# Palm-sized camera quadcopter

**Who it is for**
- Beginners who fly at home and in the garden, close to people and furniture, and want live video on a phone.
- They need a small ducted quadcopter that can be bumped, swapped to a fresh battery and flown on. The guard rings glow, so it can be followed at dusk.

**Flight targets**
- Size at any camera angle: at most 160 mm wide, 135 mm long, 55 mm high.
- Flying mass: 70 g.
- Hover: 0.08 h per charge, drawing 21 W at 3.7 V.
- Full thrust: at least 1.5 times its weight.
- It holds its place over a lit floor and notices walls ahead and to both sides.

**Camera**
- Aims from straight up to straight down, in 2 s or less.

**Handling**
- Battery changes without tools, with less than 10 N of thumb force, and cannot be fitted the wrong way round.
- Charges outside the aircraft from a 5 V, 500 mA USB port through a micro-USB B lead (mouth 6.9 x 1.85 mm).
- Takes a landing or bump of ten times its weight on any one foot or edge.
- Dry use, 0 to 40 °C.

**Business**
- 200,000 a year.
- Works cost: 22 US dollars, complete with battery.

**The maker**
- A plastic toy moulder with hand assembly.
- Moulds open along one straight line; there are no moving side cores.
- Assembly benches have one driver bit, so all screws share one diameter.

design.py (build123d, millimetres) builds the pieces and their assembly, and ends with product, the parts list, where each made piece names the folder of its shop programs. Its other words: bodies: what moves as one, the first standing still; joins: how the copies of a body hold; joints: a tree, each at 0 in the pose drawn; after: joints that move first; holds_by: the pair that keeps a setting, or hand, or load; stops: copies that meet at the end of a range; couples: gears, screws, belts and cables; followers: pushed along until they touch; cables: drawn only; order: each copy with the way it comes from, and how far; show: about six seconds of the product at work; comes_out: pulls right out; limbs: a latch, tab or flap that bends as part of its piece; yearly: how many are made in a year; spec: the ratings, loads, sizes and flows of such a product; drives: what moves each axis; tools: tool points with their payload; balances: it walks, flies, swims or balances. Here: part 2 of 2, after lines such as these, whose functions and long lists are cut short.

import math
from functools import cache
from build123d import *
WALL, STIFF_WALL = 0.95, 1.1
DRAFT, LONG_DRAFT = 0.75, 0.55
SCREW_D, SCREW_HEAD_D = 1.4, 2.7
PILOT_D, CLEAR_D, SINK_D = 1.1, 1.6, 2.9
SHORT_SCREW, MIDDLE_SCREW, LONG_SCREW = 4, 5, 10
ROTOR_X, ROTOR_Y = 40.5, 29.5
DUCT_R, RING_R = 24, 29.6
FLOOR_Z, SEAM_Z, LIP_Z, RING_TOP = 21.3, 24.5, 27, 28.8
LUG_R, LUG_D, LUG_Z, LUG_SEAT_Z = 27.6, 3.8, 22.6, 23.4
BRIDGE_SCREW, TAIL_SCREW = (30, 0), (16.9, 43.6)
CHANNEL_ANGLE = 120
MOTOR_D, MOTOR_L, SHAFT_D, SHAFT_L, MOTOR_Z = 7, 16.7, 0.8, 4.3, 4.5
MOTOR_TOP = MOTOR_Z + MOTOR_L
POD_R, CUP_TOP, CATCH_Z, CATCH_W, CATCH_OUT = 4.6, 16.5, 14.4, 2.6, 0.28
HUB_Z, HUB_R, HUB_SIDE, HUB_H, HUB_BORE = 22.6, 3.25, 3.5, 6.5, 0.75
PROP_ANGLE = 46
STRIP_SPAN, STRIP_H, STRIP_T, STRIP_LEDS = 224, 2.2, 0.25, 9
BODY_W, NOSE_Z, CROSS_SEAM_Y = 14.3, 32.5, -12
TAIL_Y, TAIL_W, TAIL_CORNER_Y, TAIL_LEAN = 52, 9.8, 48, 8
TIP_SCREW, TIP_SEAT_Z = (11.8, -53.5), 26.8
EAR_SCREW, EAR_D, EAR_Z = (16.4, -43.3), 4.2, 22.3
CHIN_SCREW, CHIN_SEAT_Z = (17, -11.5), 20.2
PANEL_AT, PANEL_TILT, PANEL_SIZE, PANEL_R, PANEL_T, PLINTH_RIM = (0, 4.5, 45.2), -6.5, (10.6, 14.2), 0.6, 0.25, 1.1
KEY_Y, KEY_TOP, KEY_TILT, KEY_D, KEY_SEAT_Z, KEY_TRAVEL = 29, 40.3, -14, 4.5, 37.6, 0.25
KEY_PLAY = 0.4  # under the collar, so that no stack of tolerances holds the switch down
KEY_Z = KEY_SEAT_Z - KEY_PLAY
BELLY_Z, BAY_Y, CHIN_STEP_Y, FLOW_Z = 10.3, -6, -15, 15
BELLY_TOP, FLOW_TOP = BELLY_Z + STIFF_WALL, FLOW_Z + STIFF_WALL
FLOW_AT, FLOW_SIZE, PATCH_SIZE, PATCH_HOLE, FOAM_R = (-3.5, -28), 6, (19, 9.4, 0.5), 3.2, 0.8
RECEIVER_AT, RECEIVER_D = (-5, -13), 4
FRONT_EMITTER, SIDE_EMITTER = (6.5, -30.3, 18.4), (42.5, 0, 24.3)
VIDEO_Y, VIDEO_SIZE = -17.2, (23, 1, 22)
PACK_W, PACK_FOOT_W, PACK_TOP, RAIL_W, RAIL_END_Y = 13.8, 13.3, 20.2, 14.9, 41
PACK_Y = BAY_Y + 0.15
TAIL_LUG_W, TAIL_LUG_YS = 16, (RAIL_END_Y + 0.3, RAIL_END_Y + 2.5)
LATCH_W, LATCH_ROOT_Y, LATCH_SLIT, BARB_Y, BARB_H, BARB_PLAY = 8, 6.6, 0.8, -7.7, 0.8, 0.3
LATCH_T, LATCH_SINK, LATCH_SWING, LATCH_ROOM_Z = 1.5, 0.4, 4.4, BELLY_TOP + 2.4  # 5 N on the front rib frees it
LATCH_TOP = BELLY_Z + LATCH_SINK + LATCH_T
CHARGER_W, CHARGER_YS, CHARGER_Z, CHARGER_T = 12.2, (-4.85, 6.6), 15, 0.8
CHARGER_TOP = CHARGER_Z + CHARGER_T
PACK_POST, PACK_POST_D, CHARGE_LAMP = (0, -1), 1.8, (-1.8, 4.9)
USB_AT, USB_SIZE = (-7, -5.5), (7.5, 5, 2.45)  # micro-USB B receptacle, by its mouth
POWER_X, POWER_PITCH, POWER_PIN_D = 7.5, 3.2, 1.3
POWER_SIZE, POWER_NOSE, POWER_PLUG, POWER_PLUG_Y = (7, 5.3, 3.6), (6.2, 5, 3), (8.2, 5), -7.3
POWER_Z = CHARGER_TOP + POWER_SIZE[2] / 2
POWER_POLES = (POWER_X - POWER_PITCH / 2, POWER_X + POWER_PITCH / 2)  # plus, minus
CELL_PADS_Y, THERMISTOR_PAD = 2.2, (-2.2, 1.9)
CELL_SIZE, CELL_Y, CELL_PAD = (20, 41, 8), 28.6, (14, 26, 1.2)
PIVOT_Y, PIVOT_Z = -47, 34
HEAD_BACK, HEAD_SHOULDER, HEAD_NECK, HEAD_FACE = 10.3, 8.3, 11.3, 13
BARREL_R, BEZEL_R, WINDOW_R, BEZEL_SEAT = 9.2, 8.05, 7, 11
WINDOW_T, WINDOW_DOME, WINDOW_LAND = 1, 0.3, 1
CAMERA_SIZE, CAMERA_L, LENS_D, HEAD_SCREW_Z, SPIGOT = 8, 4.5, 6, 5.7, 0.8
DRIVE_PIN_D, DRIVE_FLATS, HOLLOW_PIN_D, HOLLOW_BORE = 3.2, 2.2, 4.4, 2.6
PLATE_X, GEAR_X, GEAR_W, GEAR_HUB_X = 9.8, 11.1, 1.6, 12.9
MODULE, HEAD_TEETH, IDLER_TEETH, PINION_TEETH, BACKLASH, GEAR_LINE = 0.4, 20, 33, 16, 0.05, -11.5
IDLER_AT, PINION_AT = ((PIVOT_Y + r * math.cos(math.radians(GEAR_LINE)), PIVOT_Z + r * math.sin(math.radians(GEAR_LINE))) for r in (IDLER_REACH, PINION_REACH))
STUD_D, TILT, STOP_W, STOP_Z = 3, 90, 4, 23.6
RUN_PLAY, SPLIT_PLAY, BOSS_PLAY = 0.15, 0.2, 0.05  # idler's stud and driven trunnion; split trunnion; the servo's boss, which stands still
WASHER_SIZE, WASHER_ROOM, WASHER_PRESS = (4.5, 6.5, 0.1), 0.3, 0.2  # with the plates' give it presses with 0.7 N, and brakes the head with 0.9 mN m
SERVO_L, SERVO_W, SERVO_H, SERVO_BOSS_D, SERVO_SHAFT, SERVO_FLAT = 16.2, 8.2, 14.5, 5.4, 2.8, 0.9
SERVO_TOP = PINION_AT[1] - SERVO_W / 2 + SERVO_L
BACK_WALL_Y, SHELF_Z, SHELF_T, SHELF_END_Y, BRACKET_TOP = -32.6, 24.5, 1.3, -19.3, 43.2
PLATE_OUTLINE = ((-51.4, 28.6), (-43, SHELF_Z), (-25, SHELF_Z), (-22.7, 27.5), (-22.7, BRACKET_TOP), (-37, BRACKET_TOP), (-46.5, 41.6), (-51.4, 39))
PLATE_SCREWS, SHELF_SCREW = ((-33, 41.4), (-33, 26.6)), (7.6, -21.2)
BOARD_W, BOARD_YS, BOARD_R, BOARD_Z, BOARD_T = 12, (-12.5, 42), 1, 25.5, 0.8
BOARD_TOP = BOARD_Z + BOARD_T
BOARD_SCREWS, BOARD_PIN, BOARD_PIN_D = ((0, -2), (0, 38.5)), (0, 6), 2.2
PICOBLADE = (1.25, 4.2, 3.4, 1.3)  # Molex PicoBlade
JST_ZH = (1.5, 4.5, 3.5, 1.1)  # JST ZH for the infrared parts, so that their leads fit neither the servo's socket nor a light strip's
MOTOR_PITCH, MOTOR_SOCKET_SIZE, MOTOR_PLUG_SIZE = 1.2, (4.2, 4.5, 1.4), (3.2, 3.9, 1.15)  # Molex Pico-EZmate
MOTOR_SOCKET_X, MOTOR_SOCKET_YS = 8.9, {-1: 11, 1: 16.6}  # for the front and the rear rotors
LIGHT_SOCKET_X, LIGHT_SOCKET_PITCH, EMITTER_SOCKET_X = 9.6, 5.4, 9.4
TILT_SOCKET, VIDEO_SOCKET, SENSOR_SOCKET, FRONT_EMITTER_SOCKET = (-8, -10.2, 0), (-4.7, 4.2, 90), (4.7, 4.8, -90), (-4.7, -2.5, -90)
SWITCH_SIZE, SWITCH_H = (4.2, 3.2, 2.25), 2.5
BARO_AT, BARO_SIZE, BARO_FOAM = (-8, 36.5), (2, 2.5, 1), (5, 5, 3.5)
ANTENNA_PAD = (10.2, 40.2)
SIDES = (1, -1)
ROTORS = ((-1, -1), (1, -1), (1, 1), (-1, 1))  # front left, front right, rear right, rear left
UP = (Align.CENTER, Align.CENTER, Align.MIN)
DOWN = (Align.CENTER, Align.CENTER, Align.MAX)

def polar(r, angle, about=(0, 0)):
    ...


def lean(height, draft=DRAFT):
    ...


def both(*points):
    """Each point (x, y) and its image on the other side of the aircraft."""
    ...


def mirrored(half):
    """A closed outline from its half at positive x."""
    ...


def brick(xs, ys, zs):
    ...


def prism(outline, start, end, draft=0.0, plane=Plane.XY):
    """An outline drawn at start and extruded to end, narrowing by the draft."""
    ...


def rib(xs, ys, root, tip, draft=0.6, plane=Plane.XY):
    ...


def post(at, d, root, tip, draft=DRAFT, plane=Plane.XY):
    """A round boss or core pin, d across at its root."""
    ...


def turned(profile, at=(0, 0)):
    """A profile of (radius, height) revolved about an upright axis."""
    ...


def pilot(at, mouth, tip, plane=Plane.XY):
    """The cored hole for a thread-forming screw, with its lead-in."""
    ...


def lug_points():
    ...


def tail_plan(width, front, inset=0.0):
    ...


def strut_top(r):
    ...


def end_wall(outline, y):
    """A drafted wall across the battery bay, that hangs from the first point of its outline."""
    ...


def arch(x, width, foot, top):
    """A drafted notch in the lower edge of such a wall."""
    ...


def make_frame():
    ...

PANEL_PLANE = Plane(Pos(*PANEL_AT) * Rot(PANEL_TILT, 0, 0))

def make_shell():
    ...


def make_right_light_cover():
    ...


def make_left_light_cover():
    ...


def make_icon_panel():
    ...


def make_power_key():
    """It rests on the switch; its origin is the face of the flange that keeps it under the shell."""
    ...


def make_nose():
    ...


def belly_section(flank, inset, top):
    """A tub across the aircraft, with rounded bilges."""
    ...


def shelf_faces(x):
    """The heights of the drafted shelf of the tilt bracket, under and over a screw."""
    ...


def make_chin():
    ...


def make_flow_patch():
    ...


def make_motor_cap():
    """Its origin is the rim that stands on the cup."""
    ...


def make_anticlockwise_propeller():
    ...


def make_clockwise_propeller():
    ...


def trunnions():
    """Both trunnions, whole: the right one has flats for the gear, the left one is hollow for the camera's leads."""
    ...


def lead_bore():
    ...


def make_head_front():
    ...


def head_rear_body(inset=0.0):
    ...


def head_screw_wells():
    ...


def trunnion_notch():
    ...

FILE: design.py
def make_head_rear():
    with BuildPart() as head:
        add(head_rear_body())
        # wells for the two screws
        wells = [post((0, s * HEAD_SCREW_Z), 5.1, -HEAD_BACK, 0, 0.6, Plane.XZ) for s in SIDES]
        wells += [rib((-1.5, 1.5), (s * HEAD_SCREW_Z, s * 10), -HEAD_BACK, 0, 0.6, Plane.XZ) for s in SIDES]
        add(head_rear_body(STIFF_WALL).cut(*wells), mode=Mode.SUBTRACT)
        add(trunnions() & brick((-20, 0), (0, 5), (-5, 5)))
        add([*head_screw_wells(), lead_bore(), trunnion_notch()], mode=Mode.SUBTRACT)
        for d, depth in ((3.2, SPIGOT), (CLEAR_D, SPIGOT + 1)):
            add([post((0, s * HEAD_SCREW_Z), d, 0, -depth, 0, Plane.XZ) for s in SIDES], mode=Mode.SUBTRACT)
    return head.part


def make_bezel():
    high = HEAD_FACE - BEZEL_SEAT + 0.1
    with BuildPart() as bezel:
        with BuildSketch(Plane.XZ):
            Polygon((LENS_D / 2 + 0.1, 0), (BEZEL_R - 0.3, 0), (BEZEL_R, 0.3), (BEZEL_R, high - 0.3), (BEZEL_R - 0.25, high), (WINDOW_R + 0.05, high),
                    (WINDOW_R + 0.05, STIFF_WALL), (LENS_D / 2 + 0.9, STIFF_WALL), (LENS_D / 2 + 0.1, 0.5), align=None)
        revolve(axis=Axis.Z)
    return bezel.part


def make_lens_window():
    """Both faces are domed alike, so that it has no power; a flat land at the rim lies on the bezel."""
    clear = WINDOW_R - WINDOW_LAND
    hollow, crown = WINDOW_DOME * (clear / WINDOW_R) ** 2, WINDOW_T + WINDOW_DOME
    with BuildPart() as window:
        with BuildSketch(Plane.XZ):
            with BuildLine():
                Line((0, crown), (0, hollow))
                TangentArc((0, hollow), (clear, 0), tangent=(1, 0))
                Polyline((clear, 0), (WINDOW_R, 0), (WINDOW_R, WINDOW_T))
                TangentArc((0, crown), (WINDOW_R, WINDOW_T), tangent=(1, 0))
            make_face()
        revolve(axis=Axis.Z)
    return window.part


# ================================================================ tilt drive
def side_plate():
    with BuildSketch(Plane.YZ) as plate:
        Polygon(*PLATE_OUTLINE, align=None)
        fillet(plate.vertices(), 1)
    return plate.sketch


def shelf_notch(side):
    x, y = SHELF_SCREW
    with BuildPart() as notch:
        with BuildSketch(Plane.XY.offset(SHELF_Z - 0.3)):
            SlotCenterPoint((side * (x + 2), y), (side * x, y), CLEAR_D)
        extrude(amount=SHELF_T + 0.6)
    return notch.part


def plain_bearing(at, d, way):
    """A bore through a side plate, with a lead-in at its inner face."""
    bore = turned([(0, 0), (d / 2 + 0.2, 0), (d / 2, way * 0.2), (d / 2, way * STIFF_WALL), (0, way * STIFF_WALL)])
    return bore.moved(Plane.YZ.location * Pos(*at))


def make_tilt_bracket():
    with BuildPart() as bracket:
        extrude(side_plate().moved(Pos(PLATE_X, 0, 0)), amount=STIFF_WALL, dir=(1, 0, 0))
        # back wall, shelf and roof make the servo's pocket; two screw bosses, the idler's stud
        add(rib((BACK_WALL_Y, BACK_WALL_Y + 1.3), (SHELF_Z, BRACKET_TOP), PLATE_X, -PLATE_X, LONG_DRAFT, Plane.YZ))
        add(rib((BACK_WALL_Y, SHELF_END_Y), (SHELF_Z, SHELF_Z + SHELF_T), PLATE_X, -PLATE_X, LONG_DRAFT, Plane.YZ))
        add(rib((BACK_WALL_Y, PINION_AT[0] + 3), (SERVO_TOP + 0.03, BRACKET_TOP), PLATE_X, PLATE_X - 6, LONG_DRAFT, Plane.YZ))
        add([post(at, 3.3, PLATE_X, -PLATE_X, LONG_DRAFT, Plane.YZ) for at in PLATE_SCREWS])
        add([post(IDLER_AT, STUD_D - RUN_PLAY, PLATE_X + STIFF_WALL, GEAR_HUB_X, 0, Plane.YZ), post(IDLER_AT, STUD_D + 2, PLATE_X + STIFF_WALL, GEAR_X - 0.05, 0, Plane.YZ)])
        chamfer(bracket.edges().group_by(Axis.X)[-1], 0.3)
        add([shelf_notch(s) for s in SIDES], mode=Mode.SUBTRACT)
        add([plain_bearing(at, d, 1).moved(Pos(PLATE_X, 0, 0)) for at, d in (((PIVOT_Y, PIVOT_Z), DRIVE_PIN_D + RUN_PLAY), (PINION_AT, SERVO_BOSS_D + BOSS_PLAY))], mode=Mode.SUBTRACT)
        add([pilot(at, -PLATE_X, SHORT_SCREW - PLATE_X - STIFF_WALL, Plane.YZ) for at in PLATE_SCREWS], mode=Mode.SUBTRACT)
    return bracket.part


def make_bracket_plate():
    with BuildPart() as plate:
        extrude(side_plate(), amount=STIFF_WALL, dir=(-1, 0, 0))
        add(plain_bearing((PIVOT_Y, PIVOT_Z), HOLLOW_PIN_D + SPLIT_PLAY, -1), mode=Mode.SUBTRACT)
        with BuildSketch(Plane.YZ):
            with Locations(*PLATE_SCREWS):
                Circle(CLEAR_D / 2)
        extrude(amount=-STIFF_WALL, mode=Mode.SUBTRACT)
        # two pins back the servo in its pocket
        add([post((PINION_AT[0], z), 1.5, 0, 2 * PLATE_X - SERVO_H - 0.05, plane=Plane.YZ) for z in (PINION_AT[1], SERVO_TOP - SERVO_W / 2)])
    return plate.part


def gear_outline(teeth, first):
    """Involute teeth of 20 degrees; the first tooth points along the given angle."""
    pitch = MODULE * teeth / 2
    base, tip, root = pitch * math.cos(math.radians(20)), pitch + MODULE, pitch - 1.25 * MODULE
    involute = lambda r: math.tan(a := math.acos(min(base / r, 1))) - a
    half = lambda r: math.degrees((math.pi * MODULE - BACKLASH) / (4 * pitch) + involute(pitch) - involute(r))
    start = max(base, root)
    radii = (start, (start + tip) / 2, tip)
    with BuildSketch() as outline:
        with BuildLine():
            for k in range(teeth):
                a, b = first + 360 * k / teeth, first + 360 * (k + 1) / teeth
                for way in SIDES:
                    ThreePointArc(*(polar(r, a + way * half(r)) for r in radii))
                Line(polar(tip, a - half(tip)), polar(tip, a + half(tip)))
                Polyline(polar(start, a + half(start)), polar(root, a + half(start)), polar(root, b - half(start)), polar(start, b - half(start)))
        make_face()
    return outline.sketch


def make_head_gear():
    with BuildPart() as gear:
        extrude(gear_outline(HEAD_TEETH, 90 + GEAR_LINE), amount=GEAR_W, dir=(0, 0, 1))
        with BuildSketch():
            Circle(DRIVE_PIN_D / 2 - 0.02)
            Rectangle(DRIVE_FLATS - 0.04, DRIVE_PIN_D, mode=Mode.INTERSECT)
        extrude(amount=GEAR_W, mode=Mode.SUBTRACT)
    return gear.part


def make_idler():
    with BuildPart() as gear:
        extrude(gear_outline(IDLER_TEETH, 90 + GEAR_LINE), amount=GEAR_W, dir=(0, 0, 1))
        Cylinder(STUD_D / 2 + 1, GEAR_HUB_X - GEAR_X, align=UP)
        Cylinder(STUD_D / 2, 5, align=UP, mode=Mode.SUBTRACT)
    return gear.part


def d_shaft(grow):
    with BuildSketch() as section:
        Circle(SERVO_SHAFT / 2 + grow)
        with Locations((SERVO_FLAT + grow, 0)):
            Rectangle(2, 3, align=(Align.MIN, Align.CENTER), mode=Mode.SUBTRACT)
    return section.sketch


def make_pinion():
    with BuildPart() as gear:
        extrude(gear_outline(PINION_TEETH, 90 + GEAR_LINE + 180 / PINION_TEETH), amount=GEAR_W, dir=(0, 0, 1))
        extrude(d_shaft(-0.02), amount=GEAR_W, mode=Mode.SUBTRACT)
    return gear.part


# ================================================================ battery
def pack_body(inset=0.0):
    with BuildPart() as body:
        extrude(belly_section([], inset, (PACK_W - inset, PACK_TOP + inset)), amount=70)
        add(prism(tail_plan(BODY_W, -20, inset + 0.3), PACK_TOP + inset, BELLY_Z + inset * STIFF_WALL / WALL, 2), mode=Mode.INTERSECT)
    return body.part


def ahead_of_pack():
    return prism([(PACK_Y, BELLY_Z - 1), (PACK_Y + 0.12, PACK_TOP + 1), (-20, PACK_TOP + 1), (-20, BELLY_Z - 1)], -20, 20, plane=Plane.YZ)


def latch_slits():
    return [brick((s * LATCH_W / 2, s * (LATCH_W / 2 + LATCH_SLIT)), (PACK_Y - 1, LATCH_ROOT_Y), (BELLY_Z - 0.1, BELLY_TOP + 0.1)) for s in SIDES]


def make_battery_case():
    floor, sunk = BELLY_TOP, BELLY_Z + LATCH_SINK
    with BuildPart() as case:
        add(pack_body())
        front = [rib((s * (LATCH_W / 2 + LATCH_SLIT + 0.2), s * 15), (PACK_Y - 1, CHARGER_YS[0]), BELLY_Z, CHARGER_TOP) for s in SIDES]
        add([pack_body(WALL).cut(*front), ahead_of_pack(), *latch_slits()], mode=Mode.SUBTRACT)
        # the thumb latch: a sunk tongue of the floor with flush ribs, and a barb that drops into the chin
        add(brick((-LATCH_W / 2, LATCH_W / 2), (PACK_Y + 0.3, LATCH_ROOT_Y + LATCH_T), (floor - 0.1, LATCH_TOP)))
        add(brick((-LATCH_W / 2, LATCH_W / 2), (PACK_Y - 1, LATCH_ROOT_Y), (BELLY_Z - 0.1, sunk)), mode=Mode.SUBTRACT)
        z = floor + 0.05
        add(prism([(PACK_Y + 1.6, floor - 0.3), (PACK_Y + 1.1, z + WALL), (BARB_Y - 1.7, z + WALL), (BARB_Y - 1.7, z + 0.3), (BARB_Y - 0.3, z - BARB_H),
                   (BARB_Y, z - BARB_H), (BARB_Y, z), (PACK_Y, z), (PACK_Y, floor - 0.3)], 1 - LATCH_W / 2, LATCH_W / 2 - 1, plane=Plane.YZ))
        add([rib((0.6 - LATCH_W / 2, LATCH_W / 2 - 0.6), (y - 0.55, y + 0.55), sunk, BELLY_Z, 15) for y in (-4, -1.5, 1)])
        add(rib((-8, 8), (44.2, 45.8), BELLY_Z, BELLY_Z - 1, 12))
        # ribs round the cell, and rests under the charge board
        x, y = CELL_SIZE[0] / 2 + 0.3, CELL_Y - CELL_SIZE[1] / 2 - 0.3
        add([brick((s * x, s * (x + WALL)), (12, 44), (floor - 0.1, floor + 2.5)) for s in SIDES])
        add([rib((s * 5.5, s * 9), (CHARGER_YS[1], y), floor - 0.1, CHARGER_TOP) for s in SIDES])
        add([brick((s * 5.5, s * (5.5 + WALL)), (2 * CELL_Y - y, TAIL_Y - 1), (floor - 0.1, floor + 2.5)) for s in SIDES])
        rests = ((CHARGER_YS[0] - 0.4, CHARGER_YS[0] + 1), (CHARGER_YS[1] - 2, CHARGER_YS[1] + 0.4))
        add([rib((s * (POWER_X - 0.5), s * (POWER_X + 0.5)), ys, floor - 0.1, CHARGER_Z) for s in SIDES for ys in rests])
    return case.part


def make_battery_lid():
    tail = tail_plan(BODY_W, PACK_Y, 0.3)[:2]
    x = PACK_W - WALL - 0.22
    with BuildPart() as lid:
        # the lugs behind the rails are wider than the bay, and stop a pack that is offered tail first
        lug = [(PACK_W, TAIL_LUG_YS[1]), (TAIL_LUG_W, TAIL_LUG_YS[1]), (TAIL_LUG_W, TAIL_LUG_YS[0]), (RAIL_W, TAIL_LUG_YS[0])]
        add(prism(mirrored([*tail, *lug, (RAIL_W, PACK_Y + 1.5), (PACK_W, PACK_Y + 0.1)]), PACK_TOP, PACK_TOP + WALL))
        add(end_wall([(-x - 0.02, PACK_TOP), (0.25 - x, CHARGER_TOP), *arch(USB_AT[0], USB_SIZE[0], CHARGER_TOP, CHARGER_TOP + USB_SIZE[2]),
                      *arch(POWER_X, POWER_SIZE[0], CHARGER_TOP, CHARGER_TOP + POWER_SIZE[2]), (x - 0.25, CHARGER_TOP), (x + 0.02, PACK_TOP)], PACK_Y + 0.7))
        add([brick((s * x, s * (x - STIFF_WALL)), (PACK_Y + 1, 44), (PACK_TOP - 1.2, PACK_TOP)) for s in SIDES])
        # this post pins the charge board down, and takes the thumb's force once the latch is open
        stop = LATCH_TOP + lean(LATCH_ROOT_Y - PACK_POST[1] + PACK_POST_D / 2, LATCH_SWING)
        add([post(PACK_POST, PACK_POST_D + 1, PACK_TOP, CHARGER_TOP), post(PACK_POST, PACK_POST_D, CHARGER_TOP, stop)])
        add(post(CHARGE_LAMP, 1.2, PACK_TOP, PACK_TOP + WALL, 0), mode=Mode.SUBTRACT)
    return lid.part


def make_charge_board():
    with BuildPart() as board:
        with BuildSketch():
            with Locations((0, sum(CHARGER_YS) / 2)):
                RectangleRounded(2 * CHARGER_W, CHARGER_YS[1] - CHARGER_YS[0], BOARD_R)
            with Locations(PACK_POST):
                Circle(PACK_POST_D / 2 + 0.1, mode=Mode.SUBTRACT)
        extrude(amount=CHARGER_T)
    return board.part


def foam_block(size):
    with BuildPart() as pad:
        with BuildSketch():
            RectangleRounded(size[0], size[1], FOAM_R)
        extrude(amount=size[2])
    return pad.part


def make_cell_pad():
    return foam_block(CELL_PAD)


def make_barometer_foam():
    return foam_block(BARO_FOAM)


# ================================================================ flight board
def make_flight_board():
    with BuildPart() as board:
        with BuildSketch():
            with Locations((0, sum(BOARD_YS) / 2)):
                RectangleRounded(2 * BOARD_W, BOARD_YS[1] - BOARD_YS[0], BOARD_R)
            with Locations(*BOARD_SCREWS):
                Circle(CLEAR_D / 2, mode=Mode.SUBTRACT)
            with Locations(BOARD_PIN):
                Circle(BOARD_PIN_D / 2 + 0.1, mode=Mode.SUBTRACT)
        extrude(amount=BOARD_T)
    return board.part


# ================================================================ bought parts
def make_screw(length):
    with BuildPart() as screw:
        r = SCREW_HEAD_D / 2
        add(turned([(0, -length), (0.15, -length), (SCREW_D / 2, 1.1 - length), (SCREW_D / 2, 0), (r, 0), (r, 0.65), (0.95, 1.15), (0, 1.15)]))
        with Locations((0, 0, 0.55)):
            for turn in (0, 90):
                Box(1.5, 0.35, 1, rotation=(0, 0, turn), align=UP, mode=Mode.SUBTRACT)
    return screw.part


def make_motor_can():
    with BuildPart() as can:
        Cylinder(MOTOR_D / 2, MOTOR_L, align=UP)
        chamfer(can.edges().filter_by(GeomType.CIRCLE), 0.2)
        Cylinder(1.3, MOTOR_L + 0.6, align=UP)
        add(post((0, 0), SHAFT_D + 0.06, 1.95, MOTOR_L + 1, 0), mode=Mode.SUBTRACT)
    return can.part


def make_motor_shaft():
    with BuildPart() as shaft:
        add(post((0, 0), SHAFT_D, 2, MOTOR_L + SHAFT_L, 0))
    return shaft.part


def make_tilt_motor():
    """The servo's case; its origin is on the output axis, in the face that carries the boss."""
    with BuildPart() as case:
        add(brick((SERVO_W / 2 - SERVO_L, SERVO_W / 2), (-SERVO_W / 2, SERVO_W / 2), (-SERVO_H, 0)))
        chamfer(case.edges(), 0.3)
        Cylinder(SERVO_BOSS_D / 2, STIFF_WALL, align=UP)
        add(post((0, 0), SERVO_SHAFT + 0.06, -3.05, STIFF_WALL, 0), mode=Mode.SUBTRACT)
    return case.part


def make_tilt_shaft():
    with BuildPart() as shaft:
        add(post((0, 0), SERVO_SHAFT, -3, GEAR_X - PLATE_X, 0))
        extrude(d_shaft(0), amount=GEAR_X + GEAR_W - PLATE_X)
    return shaft.part


def make_spring_washer():
    """A curved washer, with its crown on z = 0; it is drawn further bent than it sits."""
    bore, outer, t = WASHER_SIZE
    r, rise = outer / 2, WASHER_ROOM + WASHER_PRESS - t
    with BuildPart() as washer:
        with BuildSketch(Plane.XZ):
            with BuildLine():
                arcs = [ThreePointArc((-r - 0.1, z + rise), (0, z), (r + 0.1, z + rise)) for z in (0, t)]
                for end in (0, 1):
                    Line(arcs[0] @ end, arcs[1] @ end)
            make_face()
        extrude(amount=outer, both=True)
        Cylinder(r, 2, mode=Mode.INTERSECT)
        Cylinder(bore / 2, 2, mode=Mode.SUBTRACT)
    return washer.part


def make_camera(size, length, barrel, reach):
    """A camera module; its origin is the holder's front face, the lens looks along z."""
    with BuildPart() as camera:
        Box(size, size, length, align=DOWN)
        add(turned([(0, 0), (barrel / 2, 0), (barrel / 2, reach), (barrel / 3, reach), (barrel / 6, reach - 0.5), (0, reach - 0.3)]))
    return camera.part


def make_video_board():
    w, t, h = VIDEO_SIZE
    with BuildPart() as board:
        Box(w, t, h, align=UP)
        for x, z, a, b, high in ((-3, 13, 8, 8, 0.9), (5.5, 15, 4, 4, 0.9), (5, 7, 5, 4, 1.1), (-4, 5, 3.2, 2.5, 0.8)):
            add(brick((x - a / 2, x + a / 2), (0, t / 2 + high), (z - b / 2, z + b / 2)))
        for x, z in ((-4.5, 19.5), (-3.5, 9.5)):
            add(brick((x - 3, x + 3), (0, -t / 2 - 1), (z - 1.2, z + 1.2)))
    return board.part


def make_light_strip():
    r = DUCT_R + WALL
    with BuildPart() as strip:
        with BuildSketch(Plane.XZ.rotated((0, 0, -STRIP_SPAN / 2))):
            with Locations((r, 0)):
                Rectangle(STRIP_T, STRIP_H, align=Align.MIN)
        revolve(axis=Axis.Z, revolution_arc=STRIP_SPAN)
        with Locations((0, 0, STRIP_H / 2 + 0.2)), PolarLocations(r + 0.45, STRIP_LEDS, 8 - STRIP_SPAN / 2, STRIP_SPAN - 16, endpoint=True):
            Box(0.6, 1.6, 1)
    return strip.part

def make_emitter():
    with BuildPart() as lamp:
        add(turned([(0, 0), (1.9, 0), (1.9, 1), (1.5, 1), (1.5, 3.66), (0, 3.66)]))
        with Locations((0, 0, 3.66)):
            Sphere(1.5)
        with GridLocations(2.5, 0, 2, 1):
            Box(0.5, 0.5, 4, align=DOWN)
    return lamp.part


def make_receiver():
    with BuildPart() as receiver:
        Box(5.4, 5, 2.6, align=UP)
        Cylinder(RECEIVER_D / 2, 0.6, align=DOWN)
        with Locations((0, 0, -0.6)):
            Sphere(RECEIVER_D / 2)
    return receiver.part


def make_cell():
    with BuildPart() as cell:
        Box(*CELL_SIZE, align=UP)
        fillet(cell.edges().filter_by(Axis.Y), 1.5)
    return cell.part


def power_nose(grow):
    """The keyed nose of the battery connector, about the axis of its contacts; y = 0 is the face of the pack."""
    w, length, h = POWER_NOSE[0] / 2 + grow, POWER_NOSE[1], POWER_NOSE[2] / 2 + grow
    return prism([(-w, -h), (w, -h), (w, h - 0.8), (w - 0.8, h), (-w, h)], 0, length, plane=Plane.XZ)


def power_pins(length):
    return [post((s * POWER_PITCH / 2, 0), POWER_PIN_D, POWER_NOSE[1], POWER_NOSE[1] - length, 0, Plane.XZ) for s in SIDES]


def make_battery_plug():
    """It hangs under the flight board; its pins end inside the shroud."""
    w, length = POWER_PLUG
    mouth = POWER_PLUG_Y - PACK_Y
    with BuildPart() as plug:
        add(brick((-w / 2, w / 2), (mouth, mouth - length), (-POWER_NOSE[2] / 2 - 0.9, BOARD_Z - POWER_Z)))
        add(power_nose(0.1), mode=Mode.SUBTRACT)
        add(power_pins(3))
    return plug.part


def make_battery_socket():
    with BuildPart() as socket:
        Box(*POWER_SIZE, align=(Align.CENTER, Align.MIN, Align.CENTER))
        add(power_nose(0))
        chamfer(socket.faces().sort_by(Axis.Y)[0].edges(), 0.4)
        add(power_pins(3.5), mode=Mode.SUBTRACT)
    return socket.part


def make_charge_socket():
    """Micro-USB B: the 6.9 x 1.85 mouth faces -y."""
    w, length, h = USB_SIZE
    section = lambda wall: mirrored([(w / 2 - wall, h - wall), (w / 2 - wall, 1), (w / 2 - 0.75 - wall, wall)])
    with BuildPart() as socket:
        add(prism(section(0), 0, -length, plane=Plane.XZ))
        add(prism(section(0.3), 0, -3.5, plane=Plane.XZ), mode=Mode.SUBTRACT)
        add(brick((-2.5, 2.5), (0.8, 3.6), (1.25, 1.85)))
    return socket.part


def motor_plug_body(tight):
    """Two ears key it, and hold it against a pull on the leads, which leave toward -y."""
    w, length, h = MOTOR_PLUG_SIZE
    x, y, floor = w / 2 + tight, -MOTOR_SOCKET_SIZE[1] / 2, 0.3
    return prism(mirrored([(x, y + length + tight), (x, y + 1.2 - tight), (x - 0.4, y + 1.2 - tight), (x - 0.4, y)]), floor, floor + h)


def make_motor_socket():
    with BuildPart() as socket:
        Box(*MOTOR_SOCKET_SIZE, align=UP)
        add(motor_plug_body(0), mode=Mode.SUBTRACT)
    return socket.part


def make_motor_plug():
    with BuildPart() as plug:
        add(motor_plug_body(0.02))
    return plug.part


def plug_nose(poles, pitch, tight=0.0):
    w = pitch * (poles - 1) / 2 + 1.05 + tight
    return prism([(-w, -1.2), (w, -1.2), (w, 0.7), (w - 0.5, 1.2), (0.5 - w, 1.2), (-w, 0.7)], -2.8, 0)


def make_socket(poles, series=PICOBLADE):
    """An upright header; its origin is the middle of its mouth, which faces z."""
    pitch, height, thickness, _ = series
    with BuildPart() as socket:
        Box(pitch * (poles - 1) + 3, thickness, height, align=DOWN)
        add(plug_nose(poles, pitch), mode=Mode.SUBTRACT)
    return socket.part


def make_plug(poles, series=PICOBLADE):
    pitch, _, thickness, out = series
    with BuildPart() as plug:
        Box(pitch * (poles - 1) + 3, thickness - 0.6, out, align=UP)
        add(plug_nose(poles, pitch, 0.02))
    return plug.part


def make_switch():
    with BuildPart() as switch:
        Box(*SWITCH_SIZE, align=UP)
        add(post((0, 0), 1.66, 1 - KEY_TRAVEL, SWITCH_H, 0), mode=Mode.SUBTRACT)
    return switch.part


def make_switch_plunger():
    with BuildPart() as plunger:
        add(post((0, 0), 1.6, 1, SWITCH_H, 0))
    return plunger.part


def make_barometer():
    with BuildPart() as sensor:
        Box(*BARO_SIZE, align=UP)
    return sensor.part


# ================================================================ places
def facing(at, way, x_dir=None):
    return Plane(at, x_dir=x_dir, z_dir=way).location


def at_rotor(rotor, z, turn=0):
    return Pos(rotor[0] * ROTOR_X, rotor[1] * ROTOR_Y, z) * Rot(0, 0, (0 if rotor[0] > 0 else 180) + turn)


def top_mouth(socket, series=PICOBLADE):
    (x, y, turn), (_, height, _, _) = socket, series
    return Pos(x, y, BOARD_TOP + height) * Rot(0, 0, turn)


def motor_socket(side, end):
    return side * MOTOR_SOCKET_X, MOTOR_SOCKET_YS[end], 90 * side


def light_socket(side, end):
    """end: -1 for the front strip, 1 for the rear one."""
    return side * LIGHT_SOCKET_X, end * LIGHT_SOCKET_PITCH, 90 * side


def emitter_socket(side):
    return side * EMITTER_SOCKET_X, 0, -90 * side


def on_gear_line(x, at):
    return Pos(x, *at) * Rot(0, 90, 0)


def lens_axis(ahead):
    return Pos(0, PIVOT_Y - ahead, PIVOT_Z) * Rot(90, 0, 0)


UPWARD = Rot(180, 0, 0)
HEAD_AT = Pos(0, PIVOT_Y, PIVOT_Z)
POWER_AT = Pos(POWER_X, PACK_Y, POWER_Z)
MOTOR_SEATS = [Pos(x, y, BOARD_TOP) * Rot(0, 0, turn) for x, y, turn in (motor_socket(*r) for r in ROTORS)]
LIGHT_MOUTHS = [top_mouth(light_socket(*r)) for r in ROTORS]
EMITTER_MOUTHS = [top_mouth(at, JST_ZH) for at in (*(emitter_socket(s) for s in SIDES), FRONT_EMITTER_SOCKET)]


# ================================================================ wiring
def wire(d, colour, points, bodies="frame"):
    """A lead along straight runs whose corners are rounded; bodies: one for all its points, or one for each."""
    bodies = [bodies] * len(points) if isinstance(bodies, str) else bodies
    points = [Vector(p) for p in points]
    runs = [b - a for a, b in zip(points, points[1:])]
    room = [run.length * (0.49 if 0 < k < len(runs) - 1 else 0.9) for k, run in enumerate(runs)]
    through = [(bodies[0], points[0], runs[0])]
    for k in range(1, len(runs)):
        setback = min(room[k - 1], room[k], max(4 * d, 1.5))
        through += [(bodies[k], points[k] - runs[k - 1].normalized() * setback, runs[k - 1]), (bodies[k], points[k] + runs[k].normalized() * setback, runs[k])]
    through.append((bodies[-1], points[-1], runs[-1]))
    return {"d": d, "finish": colour + " plastic", "through": [[body, [round(v, 2) for v in at], [round(v, 3) for v in way.normalized()]] for body, at, way in through]}


def poles(count, series=PICOBLADE):
    return [series[0] * (k - (count - 1) / 2) for k in range(count)]


def into_top_plug(socket, pole, high, series=PICOBLADE):
    at, (_, height, _, out) = polar(pole, socket[2], socket[:2]), series
    return [(*at, high), (*at, BOARD_TOP + height + out)]


def from_shoulder(side, socket, pole, series=PICOBLADE):
    """The last run of a lead from a shoulder, over the edge of the board and down into its own pole."""
    above, mouth = into_top_plug(socket, pole, 34.4, series)
    return [*((side * x, mouth[1], z) for x, z in ((21.5, 24.8), (15, 28), (BOARD_W + 0.3, 31), (BOARD_W + 0.3, above[2]))), above, mouth]


def wing_wires(rotor):
    """The motor's, the light strip's and the side emitter's leads of one quarter."""
    side, end = rotor
    placed = lambda points: [(side * x, -end * y, z) for x, y, z in points]
    centre, wires = (ROTOR_X, -ROTOR_Y), []
    colours = ("white", "black") if side * end > 0 else ("red", "blue")
    for colour, way in zip(colours, (-1, 1)):
        run = [(1, MOTOR_Z), (1, 2.95), (4.05, 2.95), (4.05, strut_top(4.05) - 1.5), (22.8, FLOOR_Z - 0.55), (27.5, FLOOR_Z - 0.55), (27.5, 23.2)]
        run = [(*polar(0.32 * way, CHANNEL_ANGLE + 90, polar(r, CHANNEL_ANGLE, centre)), z) for r, z in run]
        y, z = MOTOR_SOCKET_YS[end] + side * way * MOTOR_PITCH / 2, BOARD_TOP + 0.85
        inward = [(22.5, y - 11 + end * 3, 23.2), (17.5, y, 23.6), (15, y, z), (MOTOR_SOCKET_X + MOTOR_SOCKET_SIZE[1] / 2, y, z)]
        wires.append(wire(0.62, colour, placed(run) + [(side * x, y, z) for x, y, z in inward]))
    for colour, z, pole in zip(("red", "black"), (23.9, 23), poles(2)):
        start = polar(DUCT_R + WALL + 0.35, STRIP_SPAN / 2, centre)
        wires.append(wire(0.4, colour, placed([(*start, z), (start[0] - 1.4, start[1] - 0.2, z), (27.5, -4.4, z + 1)]) + from_shoulder(side, light_socket(*rotor), pole)))
    x, _, z = SIDE_EMITTER
    pole = -end * side * JST_ZH[0] / 2
    run = [(x - 4, -1.25, z), (35.5, -1.25, z), (32.5, -3, z), (27, -3, z)]
    wires.append(wire(0.5, "red" if pole < 0 else "yellow", placed(run) + from_shoulder(side, emitter_socket(side), pole, JST_ZH)))
    return wires


def body_wires():
    wires, floor, front = [], BELLY_TOP, VIDEO_Y - VIDEO_SIZE[1] / 2
    y, z = CELL_Y - CELL_SIZE[1] / 2, CHARGER_TOP + 2.2
    for d, colour, (x, pad) in zip((1.5, 1.5, 0.5), ("red", "black", "white"), (*((x, CELL_PADS_Y) for x in POWER_POLES), THERMISTOR_PAD)):
        wires.append(wire(d, colour, [(x, y, z), (x, pad + 1.5, z), (x, pad, CHARGER_TOP)], "battery"))
    for colour, pole in zip(("orange", "red", "brown"), poles(3)):
        x, y, z = pole / 2 - 2.8, PINION_AT[0] + SERVO_W / 2, 38
        wires.append(wire(0.45, colour, [(x, y, z), (x, -17.5, z), *into_top_plug(TILT_SOCKET, pole, z)]))
    for colour, pole in zip(("red", "black", "yellow", "green"), poles(4)):
        x = -1 - pole
        wires.append(wire(0.45, colour, [(x, front + VIDEO_SIZE[1], 32), (x, -13.5, 32), (x, -11.5, 36.5), (x, VIDEO_SOCKET[1] + pole, 36.5), *into_top_plug(VIDEO_SOCKET, pole, 36.5)]))
    for colour, leg, pole in zip(("white", "black", "red"), poles(3), poles(3, JST_ZH)):
        x, y = RECEIVER_AT[0] + leg, RECEIVER_AT[1] - 1
        wires.append(wire(0.5, colour, [(x, y, floor + 2.6), (x, y, 39.5), *into_top_plug(SENSOR_SOCKET, pole, 39.5, JST_ZH)]))
    for colour, leg, pole in zip(("red", "yellow"), reversed(poles(2)), poles(2, JST_ZH)):
        x, y, z = FRONT_EMITTER
        riser = (2.5 + leg, front - 0.8)
        wires.append(wire(0.5, colour, [(x + 2 * leg, y + 4, z), (x + 2 * leg, y + 5.5, z + 1), (riser[0], y + 6.2, z + 2.5), (*riser, z + 2.5), (*riser, 41),
                                        *into_top_plug(FRONT_EMITTER_SOCKET, pole, 41, JST_ZH)]))
    x, y = FLOW_AT
    wires.append(wire(0.2, "orange", [(x, y + FLOW_SIZE / 2, 18.6), (x, -22.5, 18.6), (x, -21.2, floor + 9.5), (x, front - 1, floor + 9.5)]))
    y, x, z = PIVOT_Y - HEAD_NECK + 1.2 * STIFF_WALL + CAMERA_L, -GEAR_X - 1.2, floor + 19.5
    for colour, up in zip(("red", "black", "white", "green"), (-0.6, -0.2, 0.2, 0.6)):
        run = [(0, y, PIVOT_Z), (0, PIVOT_Y, PIVOT_Z), (x, PIVOT_Y, PIVOT_Z), (x, -21.3, z), (-4.5, -21.3, z), (-4.5, front - 1, z)]
        wires.append(wire(0.35, colour, [(a, b, c + up) for a, b, c in run], ["head"] * 2 + ["frame"] * 4))
    x, y = ANTENNA_PAD
    wires.append(wire(0.5, "grey", [(x, y, BOARD_TOP), (x, y, 30.5), (x, y - 26.5, 35)]))
    wires.append(wire(0.5, "grey", [(7, front, 32), (7, -20.7, 32), (7, -20.7, 42.3), (-7, -20.7, 42.3), (-7, -24.7, 42.3)]))
    return wires


if __name__ == "__main__":
    screw, middle_screw, long_screw = (make_screw(length) for length in (SHORT_SCREW, MIDDLE_SCREW, LONG_SCREW))
    can, shaft, cap, strip, emitter = make_motor_can(), make_motor_shaft(), make_motor_cap(), make_light_strip(), make_emitter()
    clockwise, anticlockwise = make_clockwise_propeller(), make_anticlockwise_propeller()
    sockets, plugs = ({n: make(n) for n in (2, 3, 4)} for make in (make_socket, make_plug))
    rotor_socket, rotor_plug = make_motor_socket(), make_motor_plug()
    infrared_socket, infrared_plug = make_socket(2, JST_ZH), make_plug(2, JST_ZH)
    assembly = Compound(children=[
        make_frame(),  # Frame-1
        make_shell(),  # Shell-1
        Pos() * make_right_light_cover(),  # Right light cover-1
        make_left_light_cover(),  # Left light cover-1
        make_nose(),  # Nose-1
        make_chin(),  # Chin-1
        PANEL_PLANE.offset(-PANEL_T).location * make_icon_panel(),  # Icon panel-1
        Pos(0, KEY_Y, KEY_Z) * make_power_key(),  # Power key-1
        *[at_rotor(r, MOTOR_Z) * can for r in ROTORS],  # Motor
        *[at_rotor(r, MOTOR_Z) * shaft for r in ROTORS],  # Motor shaft
        *[at_rotor(r, CUP_TOP) * cap for r in ROTORS],  # Motor cap
        *[at_rotor(r, HUB_Z, -PROP_ANGLE) * clockwise for r in ROTORS[0::2]],  # Clockwise propeller
        *[at_rotor(r, HUB_Z, PROP_ANGLE) * anticlockwise for r in ROTORS[1::2]],  # Anticlockwise propeller
        *[at_rotor(r, FLOOR_Z + WALL + 0.05) * strip for r in ROTORS],  # Light strip
        HEAD_AT * make_head_front(),  # Head front-1
        HEAD_AT * make_head_rear(),  # Head rear-1
        lens_axis(BEZEL_SEAT) * make_bezel(),  # Bezel-1
        lens_axis(BEZEL_SEAT + STIFF_WALL) * make_lens_window(),  # Lens window-1
        lens_axis(HEAD_NECK - 1.2 * STIFF_WALL) * make_camera(CAMERA_SIZE, CAMERA_L, LENS_D, 1.5),  # Front camera-1
        make_tilt_bracket(),  # Tilt bracket-1
        Pos(-PLATE_X, 0, 0) * make_bracket_plate(),  # Bracket plate-1
        facing((WASHER_ROOM - PLATE_X, PIVOT_Y, PIVOT_Z), (-1, 0, 0), (0, 0, 1)) * make_spring_washer(),  # Spring washer-1
        on_gear_line(GEAR_X, (PIVOT_Y, PIVOT_Z)) * make_head_gear(),  # Head gear-1
        on_gear_line(GEAR_X, IDLER_AT) * make_idler(),  # Idler-1
        on_gear_line(GEAR_X, PINION_AT) * make_pinion(),  # Pinion-1
        on_gear_line(PLATE_X, PINION_AT) * make_tilt_motor(),  # Tilt motor-1
        on_gear_line(PLATE_X, PINION_AT) * make_tilt_shaft(),  # Tilt shaft-1
        Pos(0, VIDEO_Y, BELLY_TOP) * make_video_board(),  # Video board-1
        Pos(*FLOW_AT, FLOW_TOP) * UPWARD * make_camera(FLOW_SIZE, 3.2, 4.4, 0.8),  # Flow camera-1
        Pos(0, FLOW_AT[1], FLOW_Z - PATCH_SIZE[2]) * make_flow_patch(),  # Flow patch-1
        Pos(*RECEIVER_AT, BELLY_TOP) * make_receiver(),  # Infrared receiver-1
        *[facing((s * SIDE_EMITTER[0], 0, SIDE_EMITTER[2]), (s, 0, 0), (0, 1, 0)) * emitter for s in SIDES],  # Infrared emitter
        facing(FRONT_EMITTER, (0, -1, 0), (1, 0, 0)) * emitter,  # Infrared emitter-3
        Pos(0, 0, BOARD_Z) * make_flight_board(),  # Flight board-1
        Pos(0, KEY_Y, BOARD_TOP) * make_switch(),  # Power switch-1
        Pos(0, KEY_Y, BOARD_TOP) * make_switch_plunger(),  # Switch plunger-1
        Pos(*BARO_AT, BOARD_TOP) * make_barometer(),  # Barometer-1
        Pos(*BARO_AT, BOARD_TOP) * make_barometer_foam(),  # Barometer foam-1
        *[seat * rotor_socket for seat in MOTOR_SEATS],  # Motor socket
        *[mouth * sockets[2] for mouth in LIGHT_MOUTHS],  # Light socket
        *[mouth * infrared_socket for mouth in EMITTER_MOUTHS],  # Emitter socket
        top_mouth(TILT_SOCKET) * sockets[3],  # Tilt socket-1
        top_mouth(SENSOR_SOCKET, JST_ZH) * make_socket(3, JST_ZH),  # Sensor socket-1
        top_mouth(VIDEO_SOCKET) * sockets[4],  # Signal socket-1
        *[seat * rotor_plug for seat in MOTOR_SEATS],  # Motor plug
        *[mouth * plugs[2] for mouth in LIGHT_MOUTHS],  # Light plug
        *[mouth * infrared_plug for mouth in EMITTER_MOUTHS],  # Emitter plug
        top_mouth(TILT_SOCKET) * plugs[3],  # Tilt plug-1
        top_mouth(SENSOR_SOCKET, JST_ZH) * make_plug(3, JST_ZH),  # Sensor plug-1
        top_mouth(VIDEO_SOCKET) * plugs[4],  # Signal plug-1
        POWER_AT * make_battery_plug(),  # Battery plug-1
        make_battery_case(),  # Battery case-1
        make_battery_lid(),  # Battery lid-1
        Pos(0, 0, CHARGER_Z) * make_charge_board(),  # Charge board-1
        Pos(*USB_AT, CHARGER_TOP) * make_charge_socket(),  # Charge socket-1
        POWER_AT * make_battery_socket(),  # Battery socket-1
        Pos(0, CELL_Y, BELLY_TOP) * make_cell(),  # Cell-1
        Pos(0, CELL_Y, PACK_TOP - CELL_PAD[2]) * make_cell_pad(),  # Cell pad-1
        *[Pos(*at, LUG_SEAT_Z) * UPWARD * screw for at in both(*lug_points(), BRIDGE_SCREW)],  # Ring screw
        *[Pos(*at, LUG_SEAT_Z) * UPWARD * screw for at in both(TAIL_SCREW, EAR_SCREW)],  # Shell screw
        *[Pos(*at, CHIN_SEAT_Z) * UPWARD * screw for at in both(CHIN_SCREW)],  # Chin screw
        *[Pos(*at, TIP_SEAT_Z) * UPWARD * long_screw for at in both(TIP_SCREW)],  # Nose screw
        *[Pos(*at, BOARD_TOP) * screw for at in BOARD_SCREWS],  # Board screw
        *[Pos(*at, shelf_faces(at[0])[1]) * middle_screw for at in both(SHELF_SCREW)],  # Bracket screw
        *[facing((-PLATE_X - STIFF_WALL, *at), (-1, 0, 0)) * screw for at in PLATE_SCREWS],  # Plate screw
        *[HEAD_AT * facing((0, SPIGOT + 1, s * HEAD_SCREW_Z), (0, 1, 0)) * screw for s in SIDES],  # Head screw
    ])

WHITE, BLACK, FROSTED = "#f3f4f6 plastic", "#1b1c1e plastic", "#a4d4ff translucent plastic"
ROTOR_NAMES = ("front left rotor", "front right rotor", "rear right rotor", "rear left rotor")
PROPELLERS = ("Clockwise propeller-1", "Anticlockwise propeller-1", "Clockwise propeller-2", "Anticlockwise propeller-2")
MOTOR = "716 coreless brushed motor 3.7 V, 22000 rpm per volt, 0.48 ohm"  # the winding that lifts this mass
SERVO = "2 g micro servo 16.2 x 8.2 x 14.5, 300 degrees, with potentiometer and 0.02 N m slip clutch, 3.7 V, 0.15 s per 60 degrees, 0.35 A stalled"
SWITCH = "tact switch 4.2 x 3.2 x 2.5 with its return spring"
X, Y, Z, MINUS_X, MINUS_Y, MINUS_Z = [1, 0, 0], [0, 1, 0], [0, 0, 1], [-1, 0, 0], [0, -1, 0], [0, 0, -1]


def made(name, material, finish, **more):
    return {name: {"folder": name.lower().replace(" ", "_"), "material": material, "finish": finish, **more}}


def bought(name, what, finish, grams, **more):
    return {name: {"bought": what, "finish": finish, "grams": grams, **more}}


def copies(name, count):
    return [f"{name}-{k + 1}" for k in range(count)]


def put(names, way, travel):
    return {"put": [names] if isinstance(names, str) else names, "from": way, "travel": travel}


def leads(part):
    """The plugs of all leads, or their sockets."""
    return [*copies("Motor " + part, 4), *copies("Light " + part, 4), *copies("Emitter " + part, 3), *(f"{name} {part}-1" for name in ("Tilt", "Sensor", "Signal"))]


def spin(turns):
    return {name: 360 * turns * -x * y for name, (x, y) in zip(ROTOR_NAMES, ROTORS)}


product = {
    "name": "Mini ducted camera quadcopter",
    "yearly": 200000,
    "pieces": {
        **made("Frame", "ABS", WHITE), **made("Shell", "ABS", WHITE), **made("Nose", "ABS", WHITE), **made("Chin", "ABS", WHITE),
        **made("Right light cover", "ABS", FROSTED), **made("Left light cover", "ABS", FROSTED),
        **made("Icon panel", "PET", "black plastic"), **made("Power key", "ABS", WHITE), **made("Motor cap", "ABS", WHITE),
        **made("Clockwise propeller", "PA6", BLACK), **made("Anticlockwise propeller", "PA6", BLACK),
        **made("Head front", "ABS", BLACK), **made("Head rear", "ABS", BLACK), **made("Bezel", "ABS", BLACK), **made("Lens window", "acrylic", "clear"),
        **made("Tilt bracket", "ABS", BLACK), **made("Bracket plate", "ABS", BLACK),
        **made("Head gear", "acetal (POM)", "white plastic"), **made("Idler", "acetal (POM)", "white plastic"), **made("Pinion", "acetal (POM)", "white plastic"),
        **made("Battery case", "ABS", WHITE), **made("Battery lid", "ABS", WHITE),
        **made("Flow patch", "foam", "black foam"), **made("Cell pad", "foam", "black foam"), **made("Barometer foam", "foam", "black foam"),
        **made("Flight board", "FR4", "green plastic"), **made("Charge board", "FR4", "green plastic"),
        **bought("Motor", MOTOR, "nickel", 2.9), **bought("Motor shaft", MOTOR, "steel", 0.07),
        **bought("Tilt motor", SERVO, "black plastic", 2), **bought("Tilt shaft", SERVO, "black plastic", 0.05),
        **bought("Spring washer", "curved spring washer 4.5 x 6.5 x 0.1, free height 0.8", "steel", 0.01, material="stainless spring steel 301", flexible=True),
        **bought("Front camera", "camera module 8 x 8 with lens and four leads, 2.8 V 0.2 W", "black plastic", 0.6),
        **bought("Flow camera", "optical-flow camera module 6 x 6 with flex, 2.8 V 0.06 W", "black plastic", 0.3),
        **bought("Video board", "Wi-Fi video module for two cameras, 3.7 V 0.8 W", "#1d4f9c plastic", 1.8),
        **bought("Light strip", "self-adhesive LED flex strip 2.2 x 100, nine blue LEDs, 3.7 V 0.15 W", "#29b6ff plastic", 0.2),
        **bought("Infrared emitter", "infrared emitter diode 3 mm, 940 nm, 1.3 V 20 mA", "#b9c4d8 plastic", 0.1),
        **bought("Infrared receiver", "infrared receiver module 38 kHz, 3 V 1 mA", "black plastic", 0.25),
        **bought("Power switch", SWITCH, "steel", 0.05), **bought("Switch plunger", SWITCH, "black plastic", 0.01),
        **bought("Barometer", "BMP280 pressure sensor 3 V", "steel", 0.02),
        **bought("Motor socket", "Molex Pico-EZmate 78171-0002 header, 3 A", "black plastic", 0.04),
        **bought("Light socket", "Molex PicoBlade 53047-0210 header, 1 A", "ivory plastic", 0.07),
        **bought("Emitter socket", "JST ZH B2B-ZR header, 1 A", "ivory plastic", 0.08),
        **bought("Tilt socket", "Molex PicoBlade 53047-0310 header, 1 A", "ivory plastic", 0.09),
        **bought("Sensor socket", "JST ZH B3B-ZR header, 1 A", "ivory plastic", 0.11),
        **bought("Signal socket", "Molex PicoBlade 53047-0410 header, 1 A", "ivory plastic", 0.11),
        **bought("Motor plug", "Molex Pico-EZmate 78172-0002 plug, 3 A on AWG 28", "black plastic", 0.03),
        **bought("Light plug", "Molex PicoBlade 51021-0200 plug, 1 A", "white plastic", 0.04),
        **bought("Emitter plug", "JST ZH ZHR-2 plug, 1 A", "white plastic", 0.04),
        **bought("Tilt plug", "Molex PicoBlade 51021-0300 plug, 1 A", "white plastic", 0.05),
        **bought("Sensor plug", "JST ZH ZHR-3 plug, 1 A", "white plastic", 0.06),
        **bought("Signal plug", "Molex PicoBlade 51021-0400 plug, 1 A", "white plastic", 0.07),
        **bought("Battery plug", "two-pole shrouded battery plug, right-angle, board-mounted, 15 A steady", "black plastic", 0.7),
        **bought("Battery socket", "two-pole keyed battery socket, right-angle, board-mounted, 15 A steady", "black plastic", 0.4),
        **bought("Charge socket", "micro-USB B receptacle Molex 105017-0001, 5 V 1.8 A", "steel", 0.2),
        **bought("Cell", "lithium-polymer pouch cell 802040, 3.7 V 500 mAh 25C, with protection circuit and thermistor", "aluminium", 12.5),
        **{name + " screw": {"bought": f"TAPPING {SCREW_D}x{SHORT_SCREW}"} for name in ("Ring", "Shell", "Chin", "Board", "Plate", "Head")},
        "Bracket screw": {"bought": f"TAPPING {SCREW_D}x{MIDDLE_SCREW}"},
        "Nose screw": {"bought": f"TAPPING {SCREW_D}x{LONG_SCREW}"},
    },
    "bodies": {
        "frame": ["Frame-1"],
        **{name: [f"Motor shaft-{k + 1}", PROPELLERS[k]] for k, name in enumerate(ROTOR_NAMES)},
        "head": ["Head front-1", "Head rear-1", "Bezel-1", "Lens window-1", "Front camera-1", "Head gear-1", *copies("Head screw", 2)],
        "idler": ["Idler-1"], "pinion": ["Pinion-1", "Tilt shaft-1"], "key": ["Power key-1"], "plunger": ["Switch plunger-1"],
        "battery": ["Battery case-1", "Battery lid-1", "Charge board-1", "Charge socket-1", "Battery socket-1", "Cell-1", "Cell pad-1"],
    },
    "joins": [
        *([m, "Frame-1", "press"] for m in copies("Motor", 4)), *([c, "Frame-1", "snap"] for c in copies("Motor cap", 4)),
        *([c, m, "press"] for c, m in zip(copies("Motor cap", 4), copies("Motor", 4))),
        *([p, s, "press"] for p, s in zip(PROPELLERS, copies("Motor shaft", 4))),
        *([c, "Frame-1", "glue"] for c in copies("Light strip", 4) + copies("Infrared emitter", 2)),
        *([c, "Chin-1", "glue"] for c in ("Infrared emitter-3", "Infrared receiver-1", "Flow camera-1", "Flow patch-1")),
        ["Icon panel-1", "Shell-1", "glue"], ["Front camera-1", "Head front-1", "glue"], ["Bezel-1", "Head front-1", "glue"], ["Lens window-1", "Bezel-1", "glue"],
        # both gears drive through flats, and the cheek keeps them and the idler on
        ["Head gear-1", "Head front-1", "press"], ["Pinion-1", "Tilt shaft-1", "press"], ["Tilt motor-1", "Tilt bracket-1", "glue"],
        *([c, "Flight board-1", "solder"] for c in ("Power switch-1", "Barometer-1", "Battery plug-1", *leads("socket"))),
        *([c, "Charge board-1", "solder"] for c in ("Battery socket-1", "Charge socket-1")),
        # the plugs hold by their friction locks and pull out by hand
        *([p, s, "press"] for p, s in zip(leads("plug"), leads("socket"))),
        ["Barometer foam-1", "Flight board-1", "glue"],  # at two edges, clear of the sensor's port
        # the lid is welded by ultrasound, and drawn without the ridge that melts
        ["Battery lid-1", "Battery case-1", "weld"], ["Cell pad-1", "Battery lid-1", "glue"],
    ],
    "joints": [
        *({"name": name, "type": "hinge", "on": "frame", "moves": name, "at": [x * ROTOR_X, y * ROTOR_Y, MOTOR_TOP], "axis": Z} for name, (x, y) in zip(ROTOR_NAMES, ROTORS)),
        {"name": "tilt", "type": "hinge", "on": "frame", "moves": "head", "at": [0, PIVOT_Y, PIVOT_Z], "axis": X, "range": [-TILT, TILT],
         "holds_by": ["Spring washer-1", "Head front-1"]},
        {"name": "idler", "type": "hinge", "on": "frame", "moves": "idler", "at": [GEAR_X + GEAR_W / 2, *IDLER_AT], "axis": X},
        {"name": "pinion", "type": "hinge", "on": "frame", "moves": "pinion", "at": [PLATE_X, *PINION_AT], "axis": X},
        {"name": "power key", "type": "slide", "on": "frame", "moves": "key", "at": [0, KEY_Y, KEY_SEAT_Z + 1], "axis": MINUS_Z, "range": [-KEY_PLAY, KEY_TRAVEL],
         "holds_by": ["Power switch-1", "Switch plunger-1"]},
        {"name": "switch", "type": "slide", "on": "frame", "moves": "plunger", "at": [0, KEY_Y, BOARD_TOP + 1.4], "axis": MINUS_Z, "range": [0, KEY_TRAVEL]},
        {"name": "battery", "type": "slide", "on": "frame", "moves": "battery", "at": [0, CELL_Y, PACK_TOP], "axis": Y, "range": [0, 50], "comes_out": True,
         "after": {"latch": LATCH_SWING}, "holds_by": ["Battery case-1", "Chin-1"]},
    ],
    "limbs": [{"name": "latch", "of": "Battery case-1", "box": [[-LATCH_W / 2 - 0.2, BARB_Y - 2, BELLY_Z - 1], [LATCH_W / 2 + 0.2, LATCH_ROOT_Y, LATCH_ROOM_Z]],
               "at": [0, LATCH_ROOT_Y, LATCH_TOP - LATCH_T / 2], "axis": MINUS_X, "range": [0, LATCH_SWING]}],
    "followers": [{"joint": "switch", "between": ["Switch plunger-1", "Power key-1"], "toward": -1}],
    "stops": [{"joint": "power key", "at": -KEY_PLAY, "between": ["Power key-1", "Shell-1"]}, {"joint": "power key", "at": KEY_TRAVEL, "between": ["Power key-1", "Power switch-1"]},
              {"joint": "battery", "at": 0, "between": ["Battery socket-1", "Battery plug-1"]}],
    "couples": [{"follows": "idler", "drive": "tilt", "ratio": -HEAD_TEETH / IDLER_TEETH, "between": ["Idler-1", "Head gear-1"]},
                {"follows": "pinion", "drive": "idler", "ratio": -IDLER_TEETH / PINION_TEETH, "between": ["Pinion-1", "Idler-1"]}],
    "drives": [*({"joint": name, "by": [f"Motor-{k + 1}", f"Motor shaft-{k + 1}"], "rated": 0.0009, "peak": 0.0012, "speed": 38000 * 6} for k, name in enumerate(ROTOR_NAMES)),
               {"joint": "tilt", "by": ["Tilt motor-1", "Tilt shaft-1"], "rated": 0.006, "peak": 0.02, "speed": 300}],
    "tools": [{"on": "Lens window-1", "at": [0, PIVOT_Y - HEAD_FACE, PIVOT_Z], "payload_kg": 0}],
    "balances": True,
    # Thrust, worked out by blade elements and not measured: a hover at 70 g takes 33500 rpm and 1.8 A a rotor. With 50 milliohms in cell, protection, plug and
    #   main switch, full throttle takes 2.8 A a rotor and lifts 109 g on a full cell, 101 g at 3.8 V, and 88 g there with warm windings.
    # Rails: CELL, 3.7 V from the cell through its protection and the battery plug; VBAT behind the main switch Q6: 6 A in a hover, 11.7 A at full throttle,
    #   12 A at most; +3V0, 3 V 60 mA from CELL through the regulator U5, for controller U1, gyro U2, barometer U3, radio U4 and the infrared parts.
    # Rotor motors: VBAT, low-side switches Q1 to Q4 (5 A each) with diodes, sockets J1 to J4, two AWG 28 leads each under the wide strut.
    #   U1 reads the shunts R15 to R18 in every pulse and holds each motor to 2.8 A; a rotor that stays at this limit for 0.3 s is blocked, and all four stop.
    # Tilt servo: VBAT 0.35 A and a pulse from U1, socket J7. Its potentiometer gives the angle, and its clutch slips when the head is knocked or forced.
    # Light strips: VBAT 0.16 A through Q5, sockets J13 to J16. Emitters: 13 mA from a pin of U1 each, right J5, left J6 and front J12; they flash in turn,
    #   so that the one receiver on J9 tells the side. Video module: VBAT 0.22 A and a serial line, socket J8;
    #   four leads to the front camera through the hollow trunnion, a flex to the flow camera. The two grey wires are antennas, and end free.
    # Stop: the power key SW1 toggles U6, which cuts the motors and all else at Q6 and U5 without the controller; switched off, the aircraft draws 10 microamperes.
    #   R19 turns Q6 on slowly, so that charging C1 does not pull CELL down and reset U6.
    #   The radio's stop command ends the PWM, and U1 switches off on a low cell or when idle.
    # Charging: out of the aircraft, by the pack's micro-USB socket, with 0.49 A; the cell's thermistor allows it from 0 to 45 C.
    "cables": [*(w for rotor in ROTORS for w in wing_wires(rotor)), *body_wires()],

    # Every part comes with its plug on. A motor's flat plug goes ahead of it, edge on, out through the cup's slot and up through the floor.
    # The flow camera's flex is latched in the video board on the bench, and both go into the open chin together.
    "order": [
        {"put": ["Frame-1"]},
        *(put([f"Motor-{k}", f"Motor shaft-{k}"], Z, 25) for k in (1, 2, 3, 4)),
        put(copies("Motor cap", 4), Z, 15), put(copies("Light strip", 4), Z, 8), put(copies("Infrared emitter", 2), Z, 8),
        {"group": "board", "steps": [{"put": ["Flight board-1"]}, put(["Power switch-1", "Switch plunger-1"], Z, 5), put("Barometer-1", Z, 5),
                                     put(leads("socket"), Z, 6), put("Battery plug-1", MINUS_Z, 5), put("Barometer foam-1", Z, 5)]},
        put("@board", Z, 15), put(copies("Board screw", 2), Z, 15), put([*copies("Motor plug", 4), *copies("Light plug", 4), *copies("Emitter plug", 2)], Z, 8),
        {"group": "head", "steps": [{"put": ["Head front-1"]}, put("Front camera-1", Y, 15), put("Bezel-1", MINUS_Y, 5), put("Lens window-1", MINUS_Y, 5),
                                    put("Head rear-1", Y, 10), put(copies("Head screw", 2), Y, 15)]},
        {"group": "tilt unit", "steps": [{"put": ["Tilt bracket-1"]}, put(["Tilt motor-1", "Tilt shaft-1"], MINUS_X, 25), put("@head", MINUS_X, 25),
                                         put("Spring washer-1", MINUS_X, 5), put("Bracket plate-1", MINUS_X, 8), put(copies("Plate screw", 2), MINUS_X, 8),
                                         put("Head gear-1", X, 5), put("Pinion-1", X, 5), put("Idler-1", X, 5)]},
        {"group": "chin", "steps": [{"put": ["Chin-1"]}, put(["Infrared receiver-1", "Infrared emitter-3"], Z, 25), put("Flow patch-1", MINUS_Z, 8),
                                    put(["Flow camera-1", "Video board-1"], Z, 25), put("@tilt unit", Z, 20), put(copies("Bracket screw", 2), Z, 25)]},
        put("@chin", MINUS_Z, 45), put(copies("Chin screw", 2), MINUS_Z, 22),
        put(["Emitter plug-3", "Tilt plug-1", "Sensor plug-1", "Signal plug-1"], Z, 18),
        put("Nose-1", Z, 15), put(copies("Nose screw", 2), MINUS_Z, 20),
        {"group": "shell", "steps": [{"put": ["Shell-1"]}, put("Power key-1", MINUS_Z, 18), put("Icon panel-1", Z, 5)]},
        put("@shell", Z, 25), put(copies("Shell screw", 4), MINUS_Z, 15),
        put(["Right light cover-1", "Left light cover-1"], Z, 25), put(copies("Ring screw", 10), MINUS_Z, 15),
        put(list(PROPELLERS), Z, 10),
        {"group": "charger", "steps": [{"put": ["Charge board-1"]}, put(["Battery socket-1", "Charge socket-1"], Z, 5)]},
        {"group": "battery", "steps": [{"put": ["Battery case-1"]}, put("Cell-1", Z, 12), put("@charger", Z, 12),
                                       {"group": "lid", "steps": [{"put": ["Battery lid-1"]}, put("Cell pad-1", MINUS_Z, 10)]}, put("@lid", Z, 12)]},
        put("@battery", Y, 65),
    ],
    "show": [
        {"move": {"power key": KEY_TRAVEL}, "seconds": 0.3}, {"move": {"power key": 0}, "light": True, "seconds": 0.3},
        {"move": {"tilt": -TILT, **spin(2)}, "seconds": 1.4, "steady": True},
        {"move": {"tilt": TILT, **spin(9)}, "seconds": 2.6, "steady": True},
        {"move": {"tilt": 0, **spin(14)}, "seconds": 1.4, "steady": True},
    ],
    "spec": {"grams": 70, "size": [140, 120, 50], "volts": 3.7, "watts": 21, "run_hours": 0.08},
}
